We need a 12 kV SF6 ring main unit for small industrial sites on 10 kV cable networks, where the utility still specifies SF6. One cable comes in, the utility meters the power, and two cables go out. All three must trip by themselves on a fault. Rating is 630 A, 20 kA for 3 s with a 50 kA peak, and 75 kV impulse. There is no outside supply, so it has to feed its own controls and keep protection alive for four hours after the network goes dead. After closing, a circuit should be ready to close again within 15 s. Nobody should need more than 250 N on a lever.

The rooms are indoor, unheated and damp, with 2.4 m of wall. It arrives assembled and tested, packed, through a doorway 1.0 m wide and 2.1 m high, and the truck crane takes 1.2 t. Cables come up from a trench: single cores 35 to 41 mm across, with plugs for EN 50181 type C cones. The jointers want those at least 450 mm above the floor. The utility hangs its own two energy meters, seals them, reads them without opening anything, and changes the metering fuses itself. Nobody may reach a network cable unless it's earthed, or the metering conductors unless they're dead. The incoming cable must not be earthed while it's live. If something arcs inside, the gas must go away from the operator.

We'd build 300 a year and need a factory cost under €15,000. We're an ordinary switchgear firm: machining, sheet metal, welding, resin casting, coil winding, finishing, and a test bay. Outside suppliers do stampings, mouldings, forgings, castings, extrusions, gears, springs and the usual catalogue gear.

**Design reasoning**

**What the site asks for**

Three circuits need breakers, and the controls need a supply from the busbar. That makes four high-voltage panels plus metering. Fuses with load switches would be cheaper than breakers, but 12 kV fuses stop well short of 630 A.

The wall sets the panel pitch. Four 400 mm panels, a 688 mm metering cubicle and the frame edges make 2,442 mm, which is too long. At 325 mm the lineup is 2,142 mm. The three cable bushings still fit side by side, since their clamp is 290 mm wide.

**Two tanks with air between them**

The utility must reach fuses and transformers, so metering cannot sit in sealed gas. It stands in air between the incomer and the rest. The incomer gets its own tank. The supply panel and both feeders share another.

Separate tanks for those three would need two more busbar joints, with six link bushings each. Sharing saves twelve bushings and their seals, which the cost target decides. The price is that one leak takes out three panels.

**Phases from front to back**

Each switch pole needs an 84 mm hub for its blades and springs, plus insulation, so poles stand at 140 mm pitch. Side by side, three 68 mm interrupters at that pitch span 348 mm, wider than the panel. I put them one behind another. The switch and breaker shafts then run straight out of the front, with no angle drive. Bushing rods of three lengths and slanted copper bars bring the side-by-side cables to their poles.

**One switch to connect, isolate and earth**

Twin copper blades turn 60° either way from open. One way joins the cable to the circuit above; the other joins it directly to earth. Open, the nearest fixed contact is about 37 mm from the blades.

A spring between two cranks throws the switch. Its greatest torque is about 1,190 N × 32 mm = 38 N m, or 110 N on a 350 mm lever. The lever's socket has 70° of free swing, so past dead centre the spring runs ahead of the hand. An oil dashpot takes the surplus energy.

The slide that passes the throw on to the blades also carries a shutter over whichever socket must not be worked. Turning the earth shaft frees the cable cover's bolt. With the cover off, a sprung pin holds that bolt up, and the raised bolt blocks the earth shaft.

**Breaking the fault in vacuum**

Bought vacuum interrupters keep the breaker's arc out of the gas and need only a 9 mm gap. A further 3.5 mm of travel loads the contact springs from about 1,000 to 2,040 N.

The closing spring rises from 510 to 1,870 N over 40 mm, which stores 48 J. The contact springs take 3 × 1,520 N × 3.5 mm = 16 J and the opening spring about 15 J. The rest covers moving mass and friction. A 41 J hydraulic damper stops the opening stroke.

The charging motor turns at 60 rpm through 7.9:1 gearing, so the 195° charge takes 4.3 s. Hand and motor drive through separate freewheels.

**Holding gas in flat walls**

At 0.04 MPa the long tank's back carries 0.04 × 860 × 972 = 33 kN. Plain 3 mm sheet would be stressed past 1,000 MPa by plate theory. About 8 mm would hold it, but that is some 200 kg more sheet over both tanks, against about 70 kg of stiffening. I keep 3 mm and weld on folded channels, front bars and, in the long tank, two bulkheads.

The material is 304 stainless. It resists the damp, and being non-magnetic it does not heat around single-phase bushings as mild steel would. The bushing clamps are aluminium for the same reason.

Seven shafts pass through the walls. Each has two O-rings in a turned housing that centres on the shaft's own bush and passes through the wall with 1.5 mm to spare all round, before its nut is tightened. Welding distortion therefore does not load the shaft.

**Copper and air clearances**

Busbars are 40 × 10 mm, so 630 A gives 1.6 A/mm². In the metering cubicle the sloping bars come within about 96 mm of each other and 86 mm of the back, where bare metal needs 125 mm. They get epoxy coating, boots on the upper joints and a laminate barrier at the back.

At 50 kA peak, bars 180 mm apart push with about 2.4 kN/m. Over roughly 0.55 m that is 1.3 kN at each corner, so six 4 kN insulators brace them.

**Power for the controls**

The supply transformer gives 1 kVA. A 24 V, 7 Ah battery holds 168 Wh. Relays, fault indicators, lamps and the released door lock draw up to 15 + 3 + 6.5 + 5 = 29.5 W. Drained in about five hours, such a battery gives some 85% of its 20-hour rating, so 0.85 × 168 / 29.5 = 4.8 hours when new. Heaters with humidity controllers deal with the damp in the control and meter compartments; the cable and metering-bar spaces have none.

**Processes at 300 a year**

Frames, doors, covers and tanks are laser-cut and folded. That needs no dedicated tools at this volume, and asks for relieved corners and bend radii of about one thickness. Outer sheet is powder-coated; the tanks are pickled after welding.

Repeated insulation earns moulds: 3,600 cable bushings a year are pressure-gelled in epoxy round their copper rods, with drafted sheds. The 7,200 blades are stamped and silvered. Padlock and knob guards, 5,100 together, are injection-moulded polyamide with snap barbs. Mechanism plates are laser-cut, then all their bearing seats are finished in one set-up so the shafts line up. The breaker mechanism's cams, latches and gears are 42CrMo4, nitrided.

Interrupters, relays, meters, motors, dampers, bearings and locks are bought. The metering transformers are wound and cast in-house.

**Building it**

1. Weld the tank with its back open.
2. Build the switch cores outside, join them with busbars, and slide them in from the rear.
3. Fit the shaft nuts, bushings and earth lead. Weld on the back, leak-test and fill.
4. Mount the mechanisms, set the tank on its stand and rivet the side frames.
5. Couple the three sections on a plywood and pine pallet. Fit the links, earth bar, controls, wiring, doors and roofs, then test.

**Check against the brief**

- **Wall:** met, 2,144 mm of 2,400 over the end covers.
- **Doorway:** met, about 802 mm deep with handle and pallet, and 1,835 mm high with eye bolts. That leaves 198 mm and 265 mm for packing.
- **Mass:** estimated at 1,070 kg with the tank stiffening. To be weighed. Four M10 eyes would each carry 268 kg against their 230 kg rating, so all twelve lifting points have eyes, for a spreader of at most 130 kg. If only six of them took the load, each would carry 178 kg.
- **Cable connection:** met, type C cones at 510 mm against the 450 mm asked, with cleats for 35 to 41 mm cables.
- **630 A:** to be tested for temperature rise.
- **20 kA for 3 s:** met by calculation in the earth bars. 150 mm² would carry 133 A/mm², above the usual 125, and bolt holes make it worse. The bars are therefore 65 × 3 mm in the tanks and 30 × 10 mm outside. Beside a hole at least (65 − 9) × 3 = 168 mm² is left, and 20,000 / 168 = 119 A/mm². The earth stud's flatted end has only 161 mm², so 124 A/mm² over a few millimetres; it, the main circuit and the 50 kA peak are to be tested.
- **75 kV impulse:** to be tested. A tight spot is the 32 mm between a live pole stud and the earthed roller pad with the pole shut. The metering bars depend on sound coating.
- **Automatic tripping:** a relay and trip coil on all three circuits; to be tested. Missed once the battery is flat, as a breaker closed by hand onto a fault then has no trip power. The current transformers must supply it.
- **Ready in 15 s:** 4.3 s at rated motor speed; to be tested.
- **Lever force:** 110 N by calculation on a 350 mm lever; to be tested with friction.
- **Four hours without the network:** missed with an aged battery. At 80% of its capacity, the usual end of life, 4.8 hours become 3.9, and cold takes more. A larger battery has to be chosen, then tested.
- **Cable access:** met, the cover stays bolted until its cable is earthed.
- **Live earthing:** missed, as the lock's blade is too short. A solenoid lock blocks the earth socket and releases only on dead phases, but its blade overlaps a 22 mm lever barrel by only 3 mm. The blade must reach across the socket's middle; how it then goes in through the fascia has to be worked out. The lock has no emergency key, which would bypass it. Instead, a portable 24 V, 1 A supply comes in the box. With the panel's DC breaker off, it plugs into the +24 V and 0 V terminals behind the control door. It feeds the voltage indicator, not the lock's coil, so that a flat battery never overrules the phase check.
- **Metering access:** missed in one case. A similar lock, also without a key, keeps the door shut until the bars are dead; the portable supply plugs in behind the narrow door. But nothing stops a circuit being closed again while the door is open. The lower door also needs a lock whose three keys come free only with the incomer and feeder switches locked open, and stay trapped until it is shut. How it and the switches' locks are built in has to be worked out. The bars are proved dead, not earthed, so work there also needs portable earths. In the terminal row behind the narrow door, the lock coil's own terminal has a test socket too. It must be blanked off, as the portable supply in it would open the door on live bars.
- **Utility's meters and fuses:** two hangers, a seal and fuses behind the lower door are provided. Reading through the window is to be tested with the utility's meters, as it ends 36 mm left of the left hanger's middle and 46 mm right of the right one's.
- **Internal arc:** missed in the cable compartments, which have no vent and need one down into the trench, its size to be worked out. The tanks vent down behind the cable wall; the metering cubicle vents through a roof flap. All are to be tested.
- **Damp:** to be tested. If dew forms in the cable or metering-bar spaces, they need heaters too. The 3 mm gaps round the doors also need a probe test.
- **Cost:** not costed; parts and hours have to be priced against the €15,000. The shared tank, untooled sheet metal, common breaker cores and catalogue parts serve it.

**Locks, vents, battery and trip power before the first delivery**

The model below still has the short earthing blade, the metering door without its three-key lock, the cable compartments without vents, the small battery and breakers that can't trip once it is flat. All five hold up its release.

design.py (build123d, millimetres) builds the pieces and their assembly, and ends with product, the parts list, where each made piece names the folder of its shop programs. Its other words: bodies: what moves as one, the first standing still; joins: how the copies of a body hold; joints: a tree, each at 0 in the pose drawn; stops: copies that meet at the end of a range; couples: gears, screws, belts and cables; followers: pushed along until they touch; springs: their two ends; order: each copy with the way it comes from, and how far; show: about six seconds of the product at work; yearly: how many are made in a year; spec: the ratings, loads, sizes and flows of such a product; drives: what moves each axis; tools: tool points with their payload; harnesses: wires and cables with their ends, holds and runs, cut to length; fills: oil, gas, sand, potting or vacuum in a vessel, not drawn. Part 1 of 9:

FILE: design.py
"""12 kV SF6 ring main unit: incomer, metering cubicle, VT panel and two feeders, on its pallet.

Sheet and tank pieces are drawn in the frame of their section or panel: x from its middle, y from the front, z from the
cabinet's foot. Pieces that turn have their axis on y. Panel devices and fasteners have z out of the face that they sit on.
Angles run anticlockwise from +x, as the operator sees them.
"""
from functools import cache
from math import acos, asin, atan2, copysign, cos, degrees, dist, hypot, pi, radians, sin, tan

from build123d import *


# ---------------------------------------------------------------- lineup
KV = 12
PANEL, DEPTH, HEIGHT = 325, 750, 1700
EDGE, POST = 23, 31  # front edge of a gas section, and of the metering cubicle
SINGLE, METERING, TRIPLE = PANEL, 688, 3 * PANEL  # between the side frames
SEAMS = (SINGLE + 2 * EDGE, SINGLE + 2 * EDGE + METERING + 2 * POST)
WIDTH = SEAMS[1] + TRIPLE + 2 * EDGE
MIDDLE = {SINGLE: SEAMS[0] / 2, METERING: sum(SEAMS) / 2, TRIPLE: (SEAMS[1] + WIDTH) / 2}
BAYS = {SINGLE: (0,), METERING: (), TRIPLE: (-PANEL, 0, PANEL)}
VT_BAY = -PANEL
SHEET, SKIN = 2, 1.5
PLINTH, COVER_TOP, CABLE_ROOF, FASCIA_TOP, TRAY, BAND, ROOF = 98, 638, 640, 1268, 1287, 1655, 1690
FRAME_TOP = ROOF - SKIN
GAP = 3  # round doors and covers
PALLET, DECK, BEARER, OVERHANG, DECK_FRONT, DECK_BACK = 100, 18, 50, 24, 20, 10
BEARERS = [BEARER / 2 - OVERHANG + i * (WIDTH + 2 * OVERHANG - BEARER) / 4 for i in range(5)]
DECK_SCREWS = [(x, y) for x in BEARERS for y in (100, 650)]
DECK_HOLE, DECK_SINK, BEARER_PILOT = 5.5, 10.5, 35
ANCHORS = ((-120, 45), (120, 735))
EDGE_SCREWS = (*(38 + 238 * i for i in range(6)), 1323, 1614)
EDGE_SCREW_IN = 10  # from the seam or corner
END_COVER_FRONT = SKIN - SHEET
BRACKET_HOLES = [(DEPTH - 50, 765 + 435 * i) for i in range(3)]  # down the end covers' rear edge, for wall brackets
REAR_SCREWS = {EDGE: (200, 1450), POST: range(200, 1451, 250)}
VENT, VENT_Y, FLAP_LAP, FLAP_T = (560, 380), 465, 30, 1  # the metering cubicle's pressure relief
FLAP_SCREWS, FLAP_RIVETS = ([(u, VENT_Y + side * (VENT[1] / 2 + 20)) for u in us] for side, us in ((-1, (-270, -90, 90, 270)), (1, (-180, 180))))
BACK_RIB, BACK_RIB_ZS, BARRIER_T, BARRIER_US = 20, (380, 1420), 3, (-260, 260)
RIVET_HOLE, PILOT, CLEAR = 5.1, 3.3, 4.5  # 4.8 rivet, with room for the powder; 4.2 tapping screw
RIVETS = {"base": ((120, 15), (680, 15)), "stand": ((320, 398), (680, 398)), "cable roof": ((40, 654), (180, 654)),
          "rail": ((18, 1243),), "tray": ((80, 1300), (260, 1300)), "meter tray": ((60, 1001), (170, 1001))}  # y, z
COUPLINGS = ((120, 300), (600, 1450))  # y, z
LIFT_Y, LIFT_IN, LIFT_BAR, LIFT_HOLE = (60, 695), 12, 16, 10.5
TRAY_DEPTH, METER_FLOOR, METER_DEPTH = 300, 988, 200
LINK_WINDOW = (295, 705, 1005, 1280)
WIRE_WAY = (140, 1335, 50)  # y, z and diameter of the hole from section to section
RISER_HOLE, RISER, MOTOR_RISER, METER_RISER = 32, (-137, 185), (137, 66), (-318, 110)  # holes for the looms: u, y
TIE_Y, TIE_SLOT, TIE_BRIDGE = 100, (6, 3), 8  # bridges for the ties of the looms that cross a hinge
RELAY_TIES, MONITOR_TIES, NARROW_TIE, LOWER_TIE = (1616, 1540), (1616, 1500), (90, 1550), (98, 690)
DOOR_LOOMS = {1: (62, (66, 30, -30, -66)), -1: (85, (60, 0, -60))}  # over and under the relay or monitor: y, and u of the holds
COVER_PIN = (13, 115)
EARTH_Y, EARTH_Z, EARTH_U, EARTH_TANK_Z = 75, 29.5, 47.5, 442
PE_U, METER_PE_U = -95, -270  # screws on the earth bar for the control wiring
EARTH_W, EARTH_T = 30, 10

# ---------------------------------------------------------------- front
DOOR_DEPTH, DOOR_SWING = 20, 110
NARROW_LEAF_TIE, LOWER_LEAF_TIE, LEAF_TIE_Y = 1290, 490, DOOR_DEPTH - TIE_BRIDGE / 2
CONTROL_DOOR = (-159.5, 158.5, 1290, 1633)
WINDOW_DOOR, NARROW_DOOR, LOWER_DOOR = (-341, 138.5, 989, 1613), (141.5, 341, 989, 1613), (-341, 341, 101, 985)
METER_DIVIDER = 140
CONTROL_HINGES, UPPER_HINGES, LOWER_HINGES = (1355, 1563), (1068, 1530), (180, 543, 906)
HINGE_IN, HINGE_OUT, HINGE_H = 5, 3.2, 30  # the pin from the wall and before the door; height
HINGE_WALL_Y, HINGE_DOOR_X = 36, 11  # screws
METER_Z, METER_US = 1577, (-90, -30, 30, 90)
METER, METER_CUT = 48, 45  # IEC 61554
RELAY_Z, RELAY, RELAY_CUT = 1488, (156, 72), (148, 64)
MONITOR_Z, MONITOR, MONITOR_SCREWS = 1468, (148, 106), [(u, z) for u in (-80, 80) for z in (-24, 24)]
LAMP_Z, SWITCH_Z, DEVICE_HOLE, LINK_HOLE = 1413, 1350, 22.5, 12.2  # IEC 60947-5-1 22 mm hole
DOOR_DEVICES = {
    "incomer": {"red": ((-90, LAMP_Z), (30, LAMP_Z), (-90, SWITCH_Z)), "yellow": ((-30, LAMP_Z),), "green": ((90, LAMP_Z),),
                "link": ((-30, SWITCH_Z), (30, SWITCH_Z)), "selector": ((90, SWITCH_Z),)},
    "feeder": {"yellow": ((-60, LAMP_Z),), "red": ((0, LAMP_Z),), "green": ((60, LAMP_Z),),
               "link": ((-60, SWITCH_Z), (0, SWITCH_Z)), "selector": ((60, SWITCH_Z),)},
    "vt": {"red": ((-60, SWITCH_Z), (0, SWITCH_Z)), "button": ((60, SWITCH_Z),)}}
CONTROL_LOCK, NARROW_LOCK, WINDOW_LOCK = (120, 1460), (180, 1297), (84, 1336)
LOWER_LOCKS, HANDLE_LOCK = ((287, 280), (287, 805)), (246, 596)
LOCK_HOLE, CAM_Y, KEEPER_W = 18, 25, 7
LIGHT_CAM, HEAVY_CAM, LOCK_RAIL_Y, JAMB = (16, 3), (24, 5), 46, 12  # cams wide and thick
KEEPER_Y = CAM_Y + KEEPER_W / 2 - 0.2
WINDOW = (-127, 1344, 318, 344, 22)  # middle, size, corner
HASP, METER_CONTROLLER, METER_INDICATOR = (97, 1209), (238, 1461), (238, 1149)
WINDOW_TABS, LOWER_TABS, TAB_PITCH = ((126, 1097), (126, 1500)), ((329, 204), (329, 880)), 20
LATTICE_PITCH, LATTICE_HOLE, COVER_LATTICE, DOOR_LATTICES = 32, 19, 483, (411, 743)
LATTICE_PANE = (190, 155)
PLATE_HOLES = [(u, z) for z in (171, 241) for u in (-58, 58)]  # for the rating plates
HANDLE_SCREWS = ((-136, 608), (136, 608))
FASCIA_LOW, FASCIA_HIGH = ((-136, 651), (136, 651)), ((-149, 1233), (149, 1233))
INDICATOR, INDICATOR_CUT, VOLTAGE_AT, FAULT_AT = (98, 48), (92, 45), (-93, 976), (-93, 1038)
GAUGE_AT, EARTH_LOCK_AT, EARTH_LOCK_CUT = (-115, 1190), (-92, 732), (90, 20)
GUARD_HOLE, GUARD_BORE, GUARD_H, GUARD_SKIRT, PADLOCK_EYE = 34, 29, 13, 7, (7, -31)  # the eye's hole, and its place
GUARD_W, GUARD_L, GUARD_WALL, GUARD_EARS = 42, 49, 2.2, (-8, 0, 8)
TRIP_AT, CLOSE_AT, CRANK_AT = (80, 1134), (28, 1061), (116, 1040)
SPRING_WINDOW, BREAKER_WINDOW, FLAG_WINDOWS = (63, 1033), (13, 1184), ((96, 72), (123, -71))
SOCKET_U, SOCKET_Z = 45, 78  # from the switch's axis
KNOB_U, KNOB_Z, BOLT_U, BOLT_LIFT = -15, -96, -30, 25
HANGER_US, HANGER_Z, LACING_Z, LACING_OUT = (-250, -14), 1450, 1218, 12
HANGER_SCREWS = ((-80, 0), (80, 0))
METER_LEADS = {way: -180 + 20 * i for i, way in enumerate((1, 2, 3, 4, 5, 6, 8))}  # ways of the test block, and where their leads are tied
RAIL_Z, RAIL_SCREWS, TERMINAL_PITCH, EARTH_BOLT_TRAVEL = 1480, ((-75, 0), (75, 0)), 6.2, 15
METER_RAIL_AT, TEST_BLOCK_AT = (240, RAIL_Z), (-110, 1095)

# ---------------------------------------------------------------- tanks and switch cores
WALL = 3
TANK_FRONT, TANK_RECESS, TANK_BACK = 210, 280, 725
TANK_FOOT, TANK_STEP, TANK_TOP = 420, 590, 1280
TANK_BOLTS = ((-110, 398), (110, 398))
TANK_GAP = 1.5  # to each side frame; a filled tank's end swells by half of it
RIB_H, RIB_W, BOX_W, ROOF_BEAM_H, FRONT_BAR = 18, 50, 170, 60, (10, 50)
BOX_ZS, LOW_LINK_BOX_Z, ROOF_BOX_Y, FLOOR_RIB_YS, FRONT_BAR_ZS = (680, 1020), 720, 465, (415, 625), (708, 930, 1155)
END_SPAN = (TANK_FRONT + WALL + FRONT_BAR[0] + 1, TANK_BACK - 1)
BULKHEADS, BULKHEAD_TOP, BULKHEAD_LEG, BULKHEAD_TABS, TAB_L = (-PANEL / 2, PANEL / 2), 1010, 320, (680, 980), 50
EARTH_FLAT, EARTH_STUD, STUD_FLAT, STUD_BOLT_Y = (65, 3), 18, 2, 320
DISC_Y, DISC_HOLE, DISC_BOLTS = 520, 90, [(x, y) for x in (-45, 45) for y in (-45, 45)]
DISC_FLANGE, DISC_RECESS = 150, (106, 3.5)
VALVE_AT, VALVE_BORE, GAUGE_BORE, PORT_D, PORT_SEAL = (-130, 1120), 6, 10, 22, 2
DISCONNECTOR_Z, LOAD_SWITCH_Z, BREAKER_Z = 793, 1085, 1235
POLE_PITCH = 140
POLES = [310 + i * POLE_PITCH for i in range(3)]
TONGUE_Y, TONGUE_W, TONGUE_T, TONGUE_R, TONGUE_TIP = 46, 28, 8, 75, 65  # the blades' plane behind the pole; fixed contacts
LIVE_EDGE, LEAD_IN = 2, 3  # radii of live edges, and of those that the blades run onto
BAR_Y = TONGUE_Y + TONGUE_T / 2
BAR_W, BAR_T, BUS_T = 40, 8, 10
BLADE_L, BLADE_W, BLADE_T, BLADE_SPRING = 172, 25, 6, 17
BLADE_FOLLOW = 0.8  # a tongue lifts each blade so far off the rotor, and takes its spring's force
BLADE_GAP = TONGUE_T - 2 * BLADE_FOLLOW
THROW, BLADE_OPEN = 60, 150
CONTACT_BOLT = 125  # from the switch's axis
BUS_LOW, BUS_HIGH = 1075, LOAD_SWITCH_Z + CONTACT_BOLT
CORE_FRONT, CORE_BACK, CORE_T = 231, 703, 6
CORE_BOSSES = {DISCONNECTOR_Z: ((-55, 427), (100, -40)), LOAD_SWITCH_Z: ((-70, 20), (100, -40))}
MOUNT_HOLE = 9.5  # for M8 into bosses that welding moves
CORE_DOWEL, CORE_DOWEL_AT, DESICCANT_AT = 16, (-58, 100), (95, -62)
BEAM_OFF, BEAM_BOLT, BEAM_PEG, BEAM_INSERT, COMB_R = 49, 30, 12, 26, 103
CARRIER_FOOT, CARRIER_TOP, CARRIER_BOLTS = 898, BREAKER_Z - 24, ((-60, 1120), (60, 1120))
BOTTLE_D, BOTTLE_H, STEM_D, STEM_OUT, STROKE, WIPE = 68, 165, 22, 35, 9, 3.5
STEM_TOP = CARRIER_FOOT + BOTTLE_H + STEM_OUT + STROKE
SEAT_T, CONTACT_SPRING, PUSHROD_FLOOR, HEAD_ROOM = 3, 38, 8, 30
PUSHROD_Z = STEM_TOP + SEAT_T + CONTACT_SPRING
BUSHING_Z, BUSHING_PITCH, BUSHING_HOLE, FLANGE_T, CLAMP_T, SEAT_PLATE = 510, 95, 62, 14, 6, 15
FLANGE_D, CLAMP_END = 88, 50  # the clamp's end, from the outer bushing
CONE_FOOT, CONE_L = 32, 90  # EN 50181 outer cone C
BUSHING_IN = POLES[0] + BAR_Y - TANK_RECESS
LINK_Y, LINK_OUT, PALM = POLES[1] + BAR_Y, 190 + TANK_GAP, 78
PALM_END = 18 - PALM
CABLE_Y, CABLE_D, CABLE_WAY, ENTRY_W, SHELF_Z = 143, 41, 52, 60, 190  # single cores of 240 or 300 mm2, 35 to 41 across
SHELF_SCREWS, CLEAT_BOLTS, CLEAT_H, CLEAT_CAP = ((-110, 235), (110, 235)), ((-47.5, 25), (47.5, 25)), 25, 25

# ---------------------------------------------------------------- mechanisms
PLATE_FRONT, PLATE_REAR, PLATE_T = 75, 135, 5
INSIDE, BEHIND = PLATE_FRONT + PLATE_T, PLATE_REAR + PLATE_T
SHAFT, HEX, PIN, RUN, PRESS = 20, 17, 10, 0.06, 0.03  # main shafts, their hexagons, pins; running play; interference
BOND = 0.1  # play of a charging gear on its flatted shaft; retaining compound fills it
HEX_D, BROACH_R, FLAG_Y = 19.4, 0.5, 12  # a shaft under its hexagon's corners; the corners of the bore
BREAKER_MOUNTS, SWITCH_MOUNTS = ((-68, 995), (132, 1110), (-66, 1243)), ((-58, 100), (-58, -100), (135, 0))
MODULE, PINION_Z, GEAR_Z, WHEEL_Z = 1.5, 17, 40, 57
WHEEL_WAY, MOTOR_WAY, SPRING_WAY, ROLLER_WAY = 140, 240, 135, 120
CAM_BASE, CAM_NOSE, ROLLER_D, LATCH_R, HALF_SHAFT = 14.5, 40.5, 19, 36, 14
CAM_RAMP, CAM_SPIRAL = ((CAM_BASE, -25), (21, -12), (28.5, 3)), ((28.5, 3), (35, 43), (CAM_NOSE, 82))  # by radius and angle
TRIP_REACH, TRIP_LATCHED, LATCH_ROLLER, LATCH_T = 77, 23, (7, 16, 7.8), 5
CHARGE_CRANK, CHARGED, CLOSING_SPAN = 20, 195, 210
ROCKER_ARM, ROCKER_OPEN, ROCKER_SWING = 60, 17.5, 25
OUTPUT_ARM = 55
OPENING_ARM, OPENING_POST, BUFFER_WAY = (38, 185), (-38, BREAKER_Z - 218), 10
RELEASE, LEVER_ARM, COIL_STROKE = 35, 16.6, 10
COIL_AT, COIL_SCREWS, RETURN_POST, LEVER_PIN = (16.2, 29.5), ((0, -10), (0, 10)), (32, 40), (26, -10)  # the pin by radius and angle
INTERLOCK_ARM, INTERLOCK_Y, INTERLOCK_LIFT, LEVER_D = (16, 207), 25, 10, 22  # the crank by radius and angle; the barrel of the operating lever
PAWL_R, PAWL_HUB, PAWL_BITE, PAWL_PIN, PAWL_SPAN, PAWL_Y = 14, 8, 6, (12, 60), 37, (86.5, 94.5)  # the bite in degrees, the pin by radius and angle
RACK_PINION, RACK_GAPS, RACK_PLAY, PINION_HEX = 27, 13, 0.3, 16
DRIVE_ARM, TOGGLE_ARM, TOGGLE_REST, SOCKET_SWING = 32, 50, 37, 120
FREE_SWING, NOSE_D, NOSE_BORE, NOSE_END, NOSE_PIN, NOSE_PIN_Y = 70, 22, 14, 60, 5, 50  # lost motion between the lever and its shaft
DAMPER_D, DAMPER_Y, DAMPER_BLOCK, DAMPER_BOLT = 20, 121, (50, 20), 18
DAMPER_ARM, DAMPER_LOBE, DAMPER_WAY, DAMPER_STROKE, DAMPER_SEAT, DASHPOT_SEAT = (62, -45), 18, 39, 12, 40, 55
SLIDE_PINS, BOLT_GUIDES, KNOB_TAB = ((108, -55), (108, 55)), (-50, -92), 10
COVER_FLANGE, FEELER, FEELER_OUT, FEELER_TRAVEL = PLATE_FRONT + 8, 19, 3, 14
CRANK_SHAFT, PIVOT, DOWEL, PIN_NECK, BUSH_WALL = 16, 12, 4, 2.4, 1.5
BUSH_SEAT, CRANK_BUSH_SEAT, MOTOR_SPIGOT = SHAFT + 2 * BUSH_WALL, CRANK_SHAFT + 2 * BUSH_WALL, 25
FREEWHEEL, BACKSTOP, CAM_BEARING, NEEDLE_BEARING = (15, 35, 11), (20, 47, 14), (20, 37, 9), (10, 17, 12)  # bore, outside, width
BEARING_FIT, RACE_FIT, KEY = 0.02, 0.01, 3
LIMIT_WAY, LIMIT_R, LIMIT_PRESS, LIMIT_H = -70, 43, 2.5, 11  # the limit switch, from the camshaft
LIMIT_SCREW, LIMIT_PEG, PEG_HOLE = (0, -19), (-3, 2), 3
LIMIT_TABS = {"COM": (-5.5, -10), "NC": (0, -10), "NO": (5.5, -10), "13": (-3, -2), "14": (3, -2)}
BACKLASH, SLIDE_RIVET, RIVET_HEAD = 0.1, 10, 1.5  # a riveted end is so high, and spreads as far

# ---------------------------------------------------------------- coil springs: wire, outside, active coils, free length
BLADE_COIL, CONTACT_COIL, PAWL_COIL = (2.5, 20, 2.5, 21), (6, 32, 2.5, 41.3), (0.7, 6, 24, 28.5)
TOGGLE_COIL, CLOSING_COIL, OPENING_COIL, RETURN_COIL = (6.5, 36, 22, 205), (7, 40, 20, 212), (4.5, 30, 30, 186), (0.6, 6, 36, 40)

# ---------------------------------------------------------------- metering circuit
PHASES = (220, 400, 580)
CT_U, CT_STAND, CT_H, CT_TERMINAL = 100, 290, 210, 50
VT_U, VT_STAND, VT_H, VT_TERMINAL = -160, 22, 240, 75
VT_YS = (PHASES[0] + VT_TERMINAL, PHASES[2] - VT_TERMINAL)
FOOT_BOLT, CT_ROD, CORE_STRIP = 97, 22, 0.3
CT_TURNS, VT_SECONDARY, VT_PRIMARY = (120, 1.6), (200, 1.0), (20000, 0.18)  # turns and wire
LINK_Z, DROPPER_U, LAP_Z = CT_STAND + CT_H, 200, 555
BRACE_H = 130
BRACE_RAIL_T = METERING / 2 - DROPPER_U - BAR_T - BRACE_H
FUSE_L, FUSE_D, FUSE_OFF = 195, 25, 30
SUPPLY_BOLTS = ((-47.5, 108), (47.5, 108))
BATTERY_AT, BATTERY, BATTERY_SCREWS = (70, 110), (136, 157, 105), ((-77, 0), (77, 0))


def polar(r, angle, about=(0, 0)):
    return about[0] + r * cos(radians(angle)), about[1] + r * sin(radians(angle))


def bearing(a, b):
    return degrees(atan2(b[1] - a[1], b[0] - a[0]))


BREAKER_AT = (0, BREAKER_Z)
CAM_AT = polar(MODULE * (PINION_Z + WHEEL_Z) / 2, WHEEL_WAY, CRANK_AT)
MOTOR_AT = polar(MODULE * (PINION_Z + GEAR_Z) / 2, MOTOR_WAY, CRANK_AT)
MOTOR_SCREWS = [polar(16, MOTOR_WAY + a, MOTOR_AT) for a in (-90, 90)]
ROLLER_AT = polar(CAM_BASE + ROLLER_D / 2, ROLLER_WAY, CAM_AT)
ROCKER_AT = polar(-ROCKER_ARM, ROCKER_OPEN, ROLLER_AT)
BREAKER_SWING = 2 * degrees(asin(dist(ROCKER_AT, BREAKER_AT) * sin(radians(ROCKER_SWING / 2)) / OUTPUT_ARM)) - ROCKER_SWING
OUTPUT_OPEN = bearing(BREAKER_AT, ROCKER_AT) + BREAKER_SWING / 2
OUTPUT_PIN = polar(OUTPUT_ARM, OUTPUT_OPEN, BREAKER_AT)
OPENING_PIN = polar(*OPENING_ARM, BREAKER_AT)
POLE_ARM, POLE_WAY = (STROKE + WIPE) / (1 - cos(radians(BREAKER_SWING))), BREAKER_SWING - 90
POLE_PIN = polar(POLE_ARM, POLE_WAY)
CHARGE_PIN = polar(CHARGE_CRANK, SPRING_WAY, CAM_AT)
CLOSING_POST = polar(CLOSING_SPAN, SPRING_WAY, CHARGE_PIN)
BUFFER_AT = polar(18, BUFFER_WAY + 90, polar(35, BUFFER_WAY, BREAKER_AT))
LATCHES = {"close": (CLOSE_AT, 220), "trip": (TRIP_AT, 0)}  # the half-shaft, and the way its lever points
DAMPER_AT = polar(DAMPER_LOBE / 2, DAMPER_WAY, polar(*DAMPER_ARM, BREAKER_AT))
DAMPER_BOLTS = [polar(side * DAMPER_BOLT, DAMPER_WAY + 90, polar(DAMPER_SEAT, DAMPER_WAY, DAMPER_AT)) for side in (-1, 1)]
SWITCH_SOCKET, INTERLOCK_PIN = (SOCKET_U, DISCONNECTOR_Z + SOCKET_Z), polar(*INTERLOCK_ARM, CLOSE_AT)
INTERLOCK_WAY = bearing(INTERLOCK_PIN, SWITCH_SOCKET)
INTERLOCK_GUIDES = [polar(-above, INTERLOCK_WAY, SWITCH_SOCKET) for above in (36, 114)]
RACK_R = MODULE * RACK_PINION / 2
SLIDE, RACK_BACK = RACK_R * radians(THROW), MODULE - RACK_R - 16
DRIVE_PIN = polar(DRIVE_ARM, -SOCKET_SWING / 2, (SOCKET_U, SOCKET_Z))
TOGGLE_PIN = polar(TOGGLE_ARM, TOGGLE_REST, (SOCKET_U, SOCKET_Z))

# ---------------------------------------------------------------- the list of pieces
PIECES = {}
GREY, ZINC, BLACK = "#cfd3cd paint", "zinc steel", "black plastic"
PAINTED, GALVANISED, PLATED = ("steel DC01", GREY), ("galvanised steel DX51D", ZINC), ("mild steel S235", ZINC)
STAINLESS, TOUGH, HARD = ("stainless steel 304", "stainless steel"), ("steel C45", ZINC), ("alloy steel 42CrMo4", "blackened steel")
ALUMINIUM = ("aluminium 6061-T6", "aluminium")
COPPER, SILVERED, TINNED = (("copper ETP", finish) for finish in ("copper", "silver", "tin"))
EPOXY, LAMINATE, SPRING = ("cast epoxy", "#8a3324 plastic"), ("G10 laminate", "#b9c27a plastic"), ("spring steel", "blackened steel")


def listed(name, entry):
    def register(function):
        maker = cache(function)
        maker.piece = name
        PIECES[name] = entry if "bought" in entry else {"folder": function.__name__.removeprefix("make_"), **entry}
        return maker
    return register


def made(name, material, finish, **more):
    return listed(name, {"material": material, "finish": finish, **more})


def bought(name, sold_as, **more):
    return listed(name, {"bought": sold_as, **more})


def thread(d, start, end, male=False, pitch=None):
    coarse = {3: 0.5, 4: 0.7, 5: 0.8, 6: 1, 8: 1.25, 10: 1.5, 12: 1.75, 16: 2}
    return {"male": male, "d": d, "pitch": pitch or coarse[d], "from": start, "to": end}


# ---------------------------------------------------------------- features
CUT, STANDING = Mode.SUBTRACT, (Align.CENTER, Align.CENTER, Align.MIN)
LEFT, RIGHT, FRONT, REAR, BELOW, ABOVE = (-1, 0, 0), (1, 0, 0), (0, -1, 0), (0, 1, 0), (0, 0, -1), (0, 0, 1)
WAY = {"x": RIGHT, "y": REAR, "z": ABOVE}


def across(axis, at):
    """The sketch plane square to an axis. Its coordinates are the other two axes, in the order x, y, z."""
    return {"x": Plane.YZ.offset(at), "y": Plane.XZ.offset(-at), "z": Plane.XY.offset(at)}[axis]


def slab(sketch, axis, start, end, mode=Mode.ADD):
    extrude(across(axis, start) * sketch, amount=end - start, dir=WAY[axis], mode=mode)


def block(x0, x1, y0, y1, z0, z1, mode=Mode.ADD):
    with Locations(((x0 + x1) / 2, (y0 + y1) / 2, (z0 + z1) / 2)):
        Box(abs(x1 - x0), abs(y1 - y0), abs(z1 - z0), mode=mode)


def circles(d, spots=((0, 0),)):
    with BuildSketch() as s:
        with Locations(*spots):
            Circle(d / 2)
    return s.sketch


def rects(w, h, spots=((0, 0),), r=0, angle=0):
    with BuildSketch() as s:
        with Locations(*spots):
            RectangleRounded(w, h, r, rotation=angle) if r else Rectangle(w, h, rotation=angle)
    return s.sketch


def hexagon(size, angle=0, r=0):
    with BuildSketch() as s:
        RegularPolygon(size / 2, 6, major_radius=False, rotation=angle)
        if r:
            fillet(s.vertices(), r)
    return s.sketch


def flatted(d, flat, angle=90):
    """A round with one flat, which lies so far from the middle."""
    with BuildSketch() as s:
        Circle(d / 2)
        with Locations(polar(flat + d / 2, angle)):
            Rectangle(d, d, rotation=angle, mode=CUT)
    return s.sketch


def spigot(d, w, h):
    """A round between flats."""
    with BuildSketch() as s:
        Circle(d / 2)
        Rectangle(w, h, mode=Mode.INTERSECT)
    return s.sketch


def arm(a, b, w):
    """A bar with round ends about two points."""
    with BuildSketch() as s:
        with Locations(((a[0] + b[0]) / 2, (a[1] + b[1]) / 2)):
            SlotCenterToCenter(dist(a, b), w, rotation=bearing(a, b))
    return s.sketch


def hull(points, d):
    """A plate that reaches d / 2 beyond its points."""
    with BuildSketch() as s:
        add(outline(points))
        offset(amount=d / 2)
    return s.sketch


def blended(r, *sketches):
    """The sketches as one, with the radius that a cutter leaves in the inside corners."""
    with BuildSketch() as s:
        for sketch in sketches:
            add(sketch)
        face = s.face()
        fillet([v for v in s.vertices() if sum(face.is_inside(polar(0.05, a, (v.X, v.Y))) for a in range(5, 360, 10)) > 19], r)
    return s.sketch


def bow(r, start, end, w, about=(0, 0)):
    """A curved bar with round ends."""
    middle = (start + end) / 2
    with BuildSketch() as s:
        with BuildLine():
            for side, angle in ((-1, start), (1, end)):
                ThreePointArc(*(polar(r + side * w / 2, a, about) for a in (start, middle, end)))
                ThreePointArc(polar(r - w / 2, angle, about), polar(w / 2, angle + side * 90, polar(r, angle, about)), polar(r + w / 2, angle, about))
        make_face()
    return s.sketch


def outline(points, r=0):
    """A polygon; a third number rounds that corner, r all the others."""
    with BuildSketch() as s:
        with BuildLine():
            Polyline(*(p[:2] for p in points), close=True)
        make_face()
        for p in points:
            if radius := (p[2] if len(p) > 2 else r):
                fillet(s.vertices().sort_by_distance((p[0], p[1], 0))[0], radius)
    return s.sketch


def rod(d, axis, start, end, spots=((0, 0),)):
    slab(circles(d, spots), axis, start, end)


def holes(d, axis, start, end, spots=((0, 0),)):
    slab(circles(d, spots), axis, start, end, CUT)


def turned(profile, axis="z", mode=Mode.ADD):
    """Revolves (radius, place along the axis[, corner radius])."""
    plane, line = (Plane.XZ, Axis.Z) if axis == "z" else (Plane.XY, Axis.Y)
    revolve((plane * outline(profile)).faces(), line, mode=mode)


def stepped(axis, start, *steps, lead=0.5):
    """A shaft from start through (diameter, end) steps, with a lead-in at both ends. A third number begins the step with a cone so long."""
    profile, at = [], start
    for d, end, *cone in steps:
        profile += [(d / 2, at + sum(cone)), (d / 2, end)]
        at = end
    first, last = profile[0][0], profile[-1][0]
    turned([(0, start), (first - lead, start), (first, start + lead), *profile[1:-1], (last, at - lead), (last - lead, at), (0, at)], axis)


def flats(section, start, end):
    """Mills a length of a shaft on y down to this section."""
    with BuildSketch() as s:
        Circle(SHAFT)
        add(section, mode=CUT)
    slab(s.sketch, "y", start, end, CUT)


def hook_groove(at, end=None):
    """Steps of a pin: the seat of a spring's hook between two collars."""
    return (PIVOT, at - 4), (PIN, at + 4), (PIVOT, end or at + 7)


def bent_bar(path, width, depth, radius, edge, plane=Plane.XZ):
    """Flat bar with round edges along a centre line; depth lies in the plane of the bends, radius is the inside one."""
    with BuildLine(plane) as line:
        FilletPolyline(*path, radius=radius + depth / 2)
    start, second = (plane.from_local_coords(point) for point in path[:2])
    sweep((Plane(start, plane.z_dir, second - start) * rects(width, depth, r=edge)).faces(), line.wire())


def fold(path, t, axis, start, end, r=None):
    """Bent sheet or bar: the path is one face of it, the metal lies to its left; inside radius r, or one thickness."""
    r, ways = r or t, [bearing(a, b) for a, b in zip(path, path[1:])]
    near, far = [], []
    for point, before, after in zip(path, [ways[0], *ways], [*ways, ways[-1]]):
        turn = (after - before + 180) % 360 - 180
        radii = (0, 0) if not turn else (r + t, r) if turn > 0 else (r, r + t)
        near.append((*point, radii[0]))
        far.append((*polar(t / cos(radians(turn / 2)), before + turn / 2 + 90, point), radii[1]))
    slab(outline(near + far[::-1]), axis, start, end)


def channel(normal, face, way, axis, span, run, t, legs):
    """A web with a leg at each end of its span along axis. A negative leg is bent the other way, 0 is none."""
    along = next(k for k in "xyz" if k not in (normal, axis))
    ends = []
    for edge, inward, leg in zip(span, (1, -1), legs):
        root = edge + inward * t * (leg < 0)
        ends.append([(root, face + way * (leg + t * (leg < 0)))] * bool(leg) + [(root, face)])
    path = ends[0] + ends[1][::-1]
    if normal < axis:
        path = [p[::-1] for p in path][::-1]
    fold(path[::way], t, along, *run)


def pan(normal, face, way, first, second, t, legs, wide=False):
    """A sheet with up to four flanges and relieved corners. Its outer face lies at face, the metal toward way.
    first, second: its spans on the other two axes; wide: the second pair of flanges runs the whole width."""
    a, b = (k for k in "xyz" if k != normal)
    relief = 2 * t + 0.5

    def inset(span, pair, by):
        return span[0] + by * bool(pair[0]), span[1] - by * bool(pair[1])

    flat_a, flat_b = inset(first, legs[:2], relief), inset(second, legs[2:], relief)
    channel(normal, face, way, b, second, first if wide else flat_a, t, legs[2:])
    if wide:
        slab(rects(2 * relief, flat_b[1] - flat_b[0], [(edge, sum(flat_b) / 2) for edge in first]), normal, face, face + way * t, CUT)
    channel(normal, face, way, a, first, inset(flat_b, legs[2:], t * wide), t, legs[:2])


def teeth(module, count, angle=0):
    """An involute spur gear, 20 degrees, with a tooth toward angle."""
    pitch = module * count / 2
    base, root, tip = pitch * cos(radians(20)), pitch - 1.25 * module, pitch + module

    def half(r):
        roll = acos(min(base / r, 1))
        return degrees((pi * module / 2 - BACKLASH) / (2 * pitch) + tan(radians(20)) - radians(20) - tan(roll) + roll)

    low, step = max(base, root), 360 / count
    radii, edges = (low, (low + tip) / 2, tip), []
    for middle in (angle + i * step for i in range(count)):
        for side in (-1, 1):
            edges.append(Edge.make_three_point_arc(*(polar(r, middle + side * half(r)) for r in radii)))
            if root < low:
                edges.append(Edge.make_line(*(polar(r, middle + side * half(low)) for r in (root, low))))
        edges.append(Edge.make_three_point_arc(*(polar(tip, middle + k * half(tip)) for k in (-1, 0, 1))))
        edges.append(Edge.make_three_point_arc(*(polar(root, middle + a) for a in (half(low), step / 2, step - half(low)))))
    return Face(Wire(edges))


def shifted(spots, xs=(0,), z=0):
    return [(x + u, z + h) for x in xs for u, h in spots]


def lattice(z):
    """Diamond holes, five by four with four by three between them."""
    spots = [(i * LATTICE_PITCH / 2, z + k * LATTICE_PITCH / 2) for i in range(-4, 5) for k in range(-3, 4) if (i + k) % 2]
    return rects(LATTICE_HOLE, LATTICE_HOLE, spots, angle=45)


def ring(outer, inner, start, end, axis="z"):
    with BuildPart() as p:
        rod(outer, axis, start, end)
        holes(inner, axis, start, end)
    return p.part


def coil(sizes, length):
    wire, outside, *_ = sizes
    return ring(outside, outside - 2 * wire, 0, length)


def hooked_coil(sizes, span, pin):
    """A tension spring with its eyes round two pins that stand span apart; its length ends in the middle of each eye's wire."""
    wire, outside, *_ = sizes
    length, mean = span + pin + wire, outside - wire
    eyes = [(0, mean / 2), (0, length - mean / 2)]
    with BuildPart() as p:
        add(ring(outside, mean - wire, mean, length - mean))
        slab(rects(mean, wire, [(0, mean + wire / 2), (0, length - mean - wire / 2)]), "y", -wire / 2, wire / 2)
        rod(outside, "y", -wire / 2, wire / 2, eyes)
        holes(mean - wire, "y", -wire / 2, wire / 2, eyes)
        block(-outside, outside, -outside, outside, 0, length, Mode.INTERSECT)
    return p.part


def mirrored(shape):
    with BuildPart() as p:
        add(shape)
        mirror(about=Plane.YZ, mode=Mode.REPLACE)
    return p.part


# ================================================================ pallet
@made("Pallet deck", "plywood", "plywood")
def make_pallet_deck():
    with BuildPart() as p:
        block(-OVERHANG, WIDTH + OVERHANG, -DECK_FRONT, DEPTH + DECK_BACK, -DECK, 0)
        holes(6, "z", -DECK, 0, shifted(ANCHORS, MIDDLE.values()))
        with Locations(*DECK_SCREWS):
            CounterSinkHole(DECK_HOLE / 2, DECK_SINK / 2, counter_sink_angle=90)
    return p.part


@made("Pallet bearer", "pine", "pine")
def make_pallet_bearer():
    with BuildPart() as p:
        block(-BEARER / 2, BEARER / 2, -DECK_FRONT, DEPTH + DECK_BACK, 0, PALLET - DECK)
        holes(3.5, "z", PALLET - DECK - BEARER_PILOT, PALLET - DECK, [(0, y) for _, y in DECK_SCREWS[:2]])
    return p.part


# ================================================================ frames
def tie_bridges(spots, upright=False):
    """Pairs of slots in a wall at x = 0, for a loom that runs level or upright."""
    angle, reach = 90 * upright, (TIE_BRIDGE + TIE_SLOT[1]) / 2
    for spot in spots:
        slab(rects(*TIE_SLOT, [polar(side * reach, angle + 90, spot) for side in (-1, 1)], angle=angle), "x", -SHEET, SHEET, CUT)


def door_ties(heights):
    return [(TIE_Y, z) for z in heights]


def side_frame(edge, members, hinges, keepers, linked, ties=()):
    """A right-hand side frame: the web's inner face is x = 0 and the flanges point outward."""
    with BuildPart() as p:
        pan("x", 0, 1, (SKIN, DEPTH - SKIN), (0, FRAME_TOP), SHEET, [edge - 3] * 4)
        holes(PILOT, "y", 0, 5, [(edge - EDGE_SCREW_IN, z) for z in EDGE_SCREWS])
        holes(RIVET_HOLE, "x", 0, SHEET, [spot for member in members for spot in RIVETS[member]])
        holes(PILOT, "x", 0, SHEET, [(HINGE_WALL_Y, z) for z in hinges]) if hinges else None
        holes(PILOT, "y", DEPTH - 5, DEPTH, [(edge - EDGE_SCREW_IN, z) for z in REAR_SCREWS[edge]])
        holes(LIFT_HOLE, "z", FRAME_TOP - SHEET, FRAME_TOP, [(LIFT_IN, y) for y in LIFT_Y])
        slab(rects(EARTH_W + 6, 15, [(EARTH_Y, EARTH_Z + EARTH_T / 2)], 2), "x", 0, SHEET, CUT)
        for z, length in keepers:  # the lock cams turn into these slots
            slab(rects(KEEPER_W, length, [(KEEPER_Y, z)]), "x", 0, SHEET, CUT)
        tie_bridges(ties, upright=edge == POST)
        if edge == EDGE:
            holes(8, "x", 0, SHEET, [COVER_PIN])
        else:
            holes(11, "x", 0, SHEET, [(y, LAP_Z) for y in PHASES])
        if linked:
            y0, y1, z0, z1 = LINK_WINDOW
            slab(outline([(y0, z0), (y1, z0), (y1, z1), (y0, z1)], 10), "x", 0, SHEET, CUT)
            holes(WIRE_WAY[2], "x", 0, SHEET, [WIRE_WAY[:2]])
            holes(11, "x", 0, SHEET, COUPLINGS)
    return p.part


GAS_MEMBERS, METER_MEMBERS = ("base", "stand", "cable roof", "rail", "tray"), ("base", "meter tray")
CONTROL_KEEPER = (CONTROL_LOCK[1], 84)


@made("Side frame left outer", *PAINTED)
def make_side_frame_left_outer():
    return mirrored(side_frame(EDGE, GAS_MEMBERS, CONTROL_HINGES, [], False, door_ties(RELAY_TIES)))


@made("Side frame right inner", *PAINTED)
def make_side_frame_right_inner():
    return side_frame(EDGE, GAS_MEMBERS, [], [CONTROL_KEEPER], True)


@made("Side frame left inner", *PAINTED)
def make_side_frame_left_inner():
    return mirrored(side_frame(EDGE, GAS_MEMBERS, CONTROL_HINGES, [], True, door_ties(MONITOR_TIES)))


@made("Side frame right outer", *PAINTED)
def make_side_frame_right_outer():
    return side_frame(EDGE, GAS_MEMBERS, [], [CONTROL_KEEPER], False)


@made("Metering frame left", *PAINTED)
def make_metering_frame_left():
    return mirrored(side_frame(POST, METER_MEMBERS, UPPER_HINGES + LOWER_HINGES, [], True, [LOWER_TIE]))


@made("Metering frame right", *PAINTED)
def make_metering_frame_right():
    return side_frame(POST, METER_MEMBERS, UPPER_HINGES, [(z, 130) for _, z in (*LOWER_LOCKS, HANDLE_LOCK)], True, [NARROW_TIE])


def base(width):
    """Floor and plinth. Behind the metering door the plinth's lip turns up as a sill."""
    w = width / 2
    lip = [(DOOR_DEPTH + 1, PLINTH + JAMB), (DOOR_DEPTH + 1, PLINTH)] if width == METERING else [(DOOR_DEPTH, PLINTH)]
    with BuildPart() as p:
        pan("z", 0, 1, (-w, w), (0, DEPTH - SHEET), SHEET, (25, 25, PLINTH - 10, 0), wide=True)
        fold([*lip, (0, PLINTH), (0, PLINTH - 20)], SHEET, "x", -w, w)
        slab(rects(9, 20, [(-w, 16), (w, 16)]), "z", 0, 25, CUT)  # the side flanges begin behind the lip
        holes(RIVET_HOLE, "x", -w, w, RIVETS["base"])
        holes(9, "z", 0, SHEET, ANCHORS)
        for x in BAYS[width]:
            if x != VT_BAY:  # one slot for three cables, so that no steel closes round one phase
                slab(arm(*shifted(row(BUSHING_PITCH)[::2], [x], CABLE_Y), ENTRY_W), "z", 0, SHEET, CUT)
        if BAYS[width]:  # way out for the bursting disc, into the trench
            slab(rects(200, 200, [(0, DISC_Y)], 10), "z", 0, SHEET, CUT)
    return p.part


def tank_stand(width):
    """Carries the tank; its front is the back wall of the cable compartments."""
    w = width / 2
    with BuildPart() as p:
        pan("z", TANK_FOOT, -1, (-w, w), (TANK_RECESS, TANK_BACK), SHEET, (40, 40, TANK_FOOT - SHEET, 40), wide=True)
        slab(rects(12, 56, [(-w, 0), (w, 0)]), "y", TANK_RECESS, TANK_RECESS + SHEET, CUT)
        holes(RIVET_HOLE, "x", -w, w, RIVETS["stand"])
        holes(170, "z", TANK_FOOT - SHEET, TANK_FOOT, [(0, DISC_Y)])
        holes(9, "y", TANK_BACK - SHEET, TANK_BACK, TANK_BOLTS)
        holes(5, "y", TANK_RECESS, TANK_RECESS + SHEET, shifted(SHELF_SCREWS, [x for x in BAYS[width] if x != VT_BAY]))
    return p.part


def cable_roof(width):
    w = width / 2
    with BuildPart() as p:
        pan("z", CABLE_ROOF, 1, (-w, w), (SHEET, TANK_FRONT), SHEET, (24, 24, 24, 0), wide=True)
        holes(RIVET_HOLE, "x", -w, w, RIVETS["cable roof"])
        holes(5, "y", SHEET, 2 * SHEET, shifted(FASCIA_LOW, BAYS[width]))
        slab(rects(22, 6, shifted([(BOLT_U, PLATE_FRONT - 1.7)], BAYS[width])), "z", CABLE_ROOF, CABLE_ROOF + SHEET, CUT)
        holes(RISER_HOLE, "z", CABLE_ROOF, CABLE_ROOF + SHEET, shifted([RISER], BAYS[width]))
        if VT_BAY in BAYS[width]:
            holes(5, "z", CABLE_ROOF, CABLE_ROOF + SHEET, shifted(BATTERY_SCREWS, [VT_BAY + BATTERY_AT[0]], BATTERY_AT[1]))
    return p.part


def fascia_rail(width):
    w = width / 2
    with BuildPart() as p:
        channel("y", SHEET, 1, "x", (-w, w), (1224, 1262), SHEET, (26, 26))
        holes(RIVET_HOLE, "x", -w, w, RIVETS["rail"])
        holes(5, "y", SHEET, 2 * SHEET, shifted(FASCIA_HIGH, BAYS[width]))
    return p.part


def control_tray(width):
    """Floor and mounting wall of the control compartments; its lip shows under the doors."""
    w = width / 2
    with BuildPart() as p:
        pan("z", TRAY - SHEET, 1, (-w, w), (0, TRAY_DEPTH), SHEET, (23, 23, FASCIA_TOP + 2 - TRAY, ROOF - TRAY - 2), wide=True)
        slab(rects(9, 20, [(-w, 16), (w, 16)]), "z", TRAY - SHEET, TRAY + 25, CUT)
        holes(RIVET_HOLE, "x", -w, w, RIVETS["tray"])
        holes(PILOT, "y", TRAY_DEPTH - SHEET, TRAY_DEPTH, shifted(RAIL_SCREWS, BAYS[width], RAIL_Z))
        holes(RISER_HOLE, "z", TRAY - SHEET, TRAY, shifted([RISER], BAYS[width]) + shifted([MOTOR_RISER], [x for x in BAYS[width] if x != VT_BAY]))
    return p.part


def roof(width, edge, door_top):
    """Its front flange is the rail over the doors, its side flanges the band over the end covers."""
    w, band = width / 2 + edge, ROOF - BAND
    with BuildPart() as p:
        pan("z", ROOF, -1, (-w, w), (0, DEPTH), SKIN, (band, band, ROOF - door_top - GAP, band))
        slab(rects(2 * edge, 7, [(-w, 0), (w, 0)]), "z", door_top, ROOF, CUT)
        holes(11, "z", ROOF - SKIN, ROOF, [(side * (width / 2 + LIFT_IN), y) for side in (-1, 1) for y in LIFT_Y])
    return p.part


def header(width, edge):
    w = width / 2 + edge - 0.5
    with BuildPart() as p:
        fold([(14, HEIGHT), (-SKIN, HEIGHT), (-SKIN, BAND)], SKIN, "x", -w, w)
    return p.part


def back_cover(width, edge):
    w = width / 2 + edge
    with BuildPart() as p:
        block(4 - w, w - 4, 0, SKIN, 0, BAND - 1)
        holes(CLEAR, "y", 0, SKIN, [(side * (w - EDGE_SCREW_IN), z) for side in (-1, 1) for z in REAR_SCREWS[edge]])
    return p.part


@made("Base single", *PAINTED)
def make_base_single():
    return base(SINGLE)


@made("Base metering", *PAINTED)
def make_base_metering():
    return base(METERING)


@made("Base triple", *PAINTED)
def make_base_triple():
    return base(TRIPLE)


@made("Tank stand single", *GALVANISED)
def make_tank_stand_single():
    return tank_stand(SINGLE)


@made("Tank stand triple", *GALVANISED)
def make_tank_stand_triple():
    return tank_stand(TRIPLE)


@made("Cable roof single", *GALVANISED)
def make_cable_roof_single():
    return cable_roof(SINGLE)


@made("Cable roof triple", *GALVANISED)
def make_cable_roof_triple():
    return cable_roof(TRIPLE)


@made("Fascia rail single", *GALVANISED)
def make_fascia_rail_single():
    return fascia_rail(SINGLE)


@made("Fascia rail triple", *GALVANISED)
def make_fascia_rail_triple():
    return fascia_rail(TRIPLE)


@made("Control tray single", *PAINTED)
def make_control_tray_single():
    return control_tray(SINGLE)


@made("Control tray triple", *PAINTED)
def make_control_tray_triple():
    return control_tray(TRIPLE)


@made("Roof single", *PAINTED)
def make_roof_single():
    return roof(SINGLE, EDGE, CONTROL_DOOR[3])


@made("Roof metering", *PAINTED)
def make_roof_metering():
    with BuildPart() as p:
        add(roof(METERING, POST, WINDOW_DOOR[3]))
        slab(rects(*VENT, [(0, VENT_Y)], 10), "z", ROOF - SKIN, ROOF, CUT)
        holes(PILOT, "z", ROOF - SKIN, ROOF, FLAP_SCREWS)
        holes(CLEAR, "z", ROOF - SKIN, ROOF, FLAP_RIVETS)
    return p.part


@made("Relief flap", "aluminium 5052-H32", "aluminium")
def make_relief_flap():
    """At about 2 kPa it pulls out its two plastic rivets and folds up along the slots, so that an arc's gas leaves upward and to the rear."""
    with BuildPart() as p:
        slab(rects(VENT[0] + 2 * FLAP_LAP, VENT[1] + 2 * FLAP_LAP, [(0, VENT_Y)], 5), "z", 0, FLAP_T)
        slab(rects(75, 3, [(u, VENT_Y - VENT[1] / 2 - 10) for u in range(-250, 251, 100)], 1), "z", 0, FLAP_T, CUT)
        holes(CLEAR, "z", 0, FLAP_T, FLAP_SCREWS)
        holes(CLEAR + 1, "z", 0, FLAP_T, FLAP_RIVETS)
    return p.part


@bought("Flap rivet", "plastic snap rivet for a 4.5 hole, grip 2.5, pull-out 70 N", material="PA6", finish=BLACK, grams=0.2)
def make_flap_rivet():
    r, grip = CLEAR / 2 - 0.1, FLAP_T + SKIN
    with BuildPart() as p:
        turned([(0, 1.6), (4, 1.6, 1), (4, 0), (r, 0), (r, -grip), (r + 0.5, -grip), (r - 0.6, -grip - 4), (0, -grip - 4)])
        block(-0.6, 0.6, -CLEAR, CLEAR, -grip - 4, 0, CUT)
    return p.part


@made("Roof triple", *PAINTED)
def make_roof_triple():
    return roof(TRIPLE, EDGE, CONTROL_DOOR[3])


@made("Header single", *PAINTED)
def make_header_single():
    return header(SINGLE, EDGE)


@made("Header metering", *PAINTED)
def make_header_metering():
    return header(METERING, POST)


@made("Header triple", *PAINTED)
def make_header_triple():
    return header(TRIPLE, EDGE)


@made("Back cover single", *PAINTED)
def make_back_cover_single():
    return back_cover(SINGLE, EDGE)


@made("Back cover metering", *PAINTED)
def make_back_cover_metering():
    return back_cover(METERING, POST)


@made("Back cover rib", *PAINTED)
def make_back_cover_rib():
    """A Z that stiffens the metering cubicle's back and stands the barrier off it."""
    with BuildPart() as p:
        fold([(0, -32), (0, -14), (SKIN - BACK_RIB, -14), (SKIN - BACK_RIB, 10)], SKIN, "x", 10 - METERING / 2, METERING / 2 - 10)
        holes(PILOT, "y", -BACK_RIB, SKIN - BACK_RIB, [(u, 0) for u in BARRIER_US])
    return p.part


BARRIER_SCREWS = [(u, z) for u in BARRIER_US for z in BACK_RIB_ZS]


@made("Rear barrier", "GPO-3 laminate", "#a8322a plastic")
def make_rear_barrier():
    """Between phase C and the earthed back."""
    with BuildPart() as p:
        slab(rects(2 * BARRIER_US[1] + 120, BACK_RIB_ZS[1] - BACK_RIB_ZS[0] + 40, [(0, sum(BACK_RIB_ZS) / 2)], 10), "y", -BARRIER_T, 0)
        holes(CLEAR, "y", -BARRIER_T, 0, BARRIER_SCREWS)
    return p.part


@made("Door jamb", *PAINTED)
def make_door_jamb():
    """Closes the gap beside the lower door; the lock rail shuts against it."""
    half = (LOWER_DOOR[3] - LOWER_DOOR[2]) / 2
    with BuildPart() as p:
        fold([(-JAMB, LOCK_RAIL_Y + 0.5), (0, LOCK_RAIL_Y + 0.5), (0, LOCK_RAIL_Y + 20)], SHEET, "z", -half, half)
    return p.part


@made("Back cover triple", *PAINTED)
def make_back_cover_triple():
    return back_cover(TRIPLE, EDGE)

@made("End cover right", *PAINTED)
def make_end_cover_right():
    """Its rear flange laps over the back cover."""
    with BuildPart() as p:
        channel("x", 1, -1, "y", (END_COVER_FRONT, DEPTH + SHEET), (0, BAND - 1), SHEET, (EDGE + 1, EDGE + 1))
        holes(CLEAR, "y", END_COVER_FRONT, SKIN, [(-EDGE_SCREW_IN, z) for z in EDGE_SCREWS])
        holes(CLEAR, "y", DEPTH, DEPTH + SHEET, [(-EDGE_SCREW_IN, z) for z in REAR_SCREWS[EDGE]])
        holes(6, "x", 1 - SHEET, 1, BRACKET_HOLES)
        block(-EDGE, -2 * SHEET, END_COVER_FRONT, SKIN, FASCIA_TOP, FASCIA_TOP + 2, CUT)
    return p.part


@made("End cover left", *PAINTED)
def make_end_cover_left():
    return mirrored(make_end_cover_right())


@made("Joint strip", *PAINTED)
def make_joint_strip():
    with BuildPart() as p:
        block(-20, 20, 0, SKIN, 0, BAND - 1)
        holes(CLEAR, "y", 0, SKIN, [(x, z) for x in (-EDGE_SCREW_IN, EDGE_SCREW_IN) for z in EDGE_SCREWS])
    return p.part


@made("Bay partition", *GALVANISED)
def make_bay_partition():
    top = CABLE_ROOF
    with BuildPart() as p:
        slab(outline([(22, SHEET), (TANK_RECESS - 6, SHEET), (TANK_RECESS - 6, TANK_STEP - 2), (TANK_FRONT - 2, TANK_STEP - 2),
                      (TANK_FRONT - 2, top), (7, top), (7, PLINTH + 2), (22, PLINTH + 2)]), "x", -1, 1)
        fold([(1, TANK_RECESS - 10), (1, TANK_RECESS), (-22, TANK_RECESS)], SHEET, "z", SHEET, TANK_FOOT - 10)
        slab(rects(EARTH_W + 6, 15, [(EARTH_Y, EARTH_Z + EARTH_T / 2)], 2), "x", -1, 1, CUT)
        holes(8, "x", -1, 1, [COVER_PIN])
    return p.part


@made("Control divider", *PAINTED)
def make_control_divider():
    with BuildPart() as p:
        fold([(0, 4), (0, TRAY_DEPTH - SHEET), (-22, TRAY_DEPTH - SHEET)], SHEET, "z", TRAY + 2, ROOF - 5)
        holes(PILOT, "x", -SHEET, 0, [(HINGE_WALL_Y, z) for z in CONTROL_HINGES])
        slab(rects(KEEPER_W, CONTROL_KEEPER[1], [(KEEPER_Y, CONTROL_KEEPER[0])]), "x", -SHEET, 0, CUT)
        holes(WIRE_WAY[2], "x", -SHEET, 0, [WIRE_WAY[:2]])
        tie_bridges(door_ties(RELAY_TIES))
    return p.part


@made("Meter tray", *PAINTED)
def make_meter_tray():
    w = METERING / 2
    with BuildPart() as p:
        pan("z", METER_FLOOR - SHEET, 1, (-w, w), (DOOR_DEPTH + 1, METER_DEPTH), SHEET, (25, 25, -20, ROOF - METER_FLOOR - 2), wide=True)
        holes(RIVET_HOLE, "x", -w, w, RIVETS["meter tray"])
        holes(RISER_HOLE, "z", METER_FLOOR - SHEET, METER_FLOOR, [METER_RISER])
        holes(PILOT, "y", METER_DEPTH - SHEET, METER_DEPTH,
              [*shifted(HANGER_SCREWS, HANGER_US, HANGER_Z), *shifted(RAIL_SCREWS, METER_RAIL_AT[:1], METER_RAIL_AT[1]), *shifted(RAIL_SCREWS, TEST_BLOCK_AT[:1], TEST_BLOCK_AT[1])])
    return p.part


@made("Meter divider", *PAINTED)
def make_meter_divider():
    with BuildPart() as p:
        fold([(1, DOOR_DEPTH + 1), (1, METER_DEPTH - SHEET), (-21, METER_DEPTH - SHEET)], SHEET, "z", METER_FLOOR + 2, ROOF - 5)
        block(-1, 1, KEEPER_Y - KEEPER_W / 2, KEEPER_Y + KEEPER_W / 2, NARROW_LOCK[1] - 42, WINDOW_LOCK[1] + 48, CUT)
        holes(WIRE_WAY[2], "x", -1, 1, [WIRE_WAY[:2]])
    return p.part


@made("Meter hanger", *PAINTED)
def make_meter_hanger():
    """The utility hangs its energy meter on the middle hole."""
    with BuildPart() as p:
        slab(arm(*HANGER_SCREWS, 20), "y", -3, 0)
        holes(CLEAR, "y", -3, 0, [*HANGER_SCREWS, (0, 0)])
    return p.part
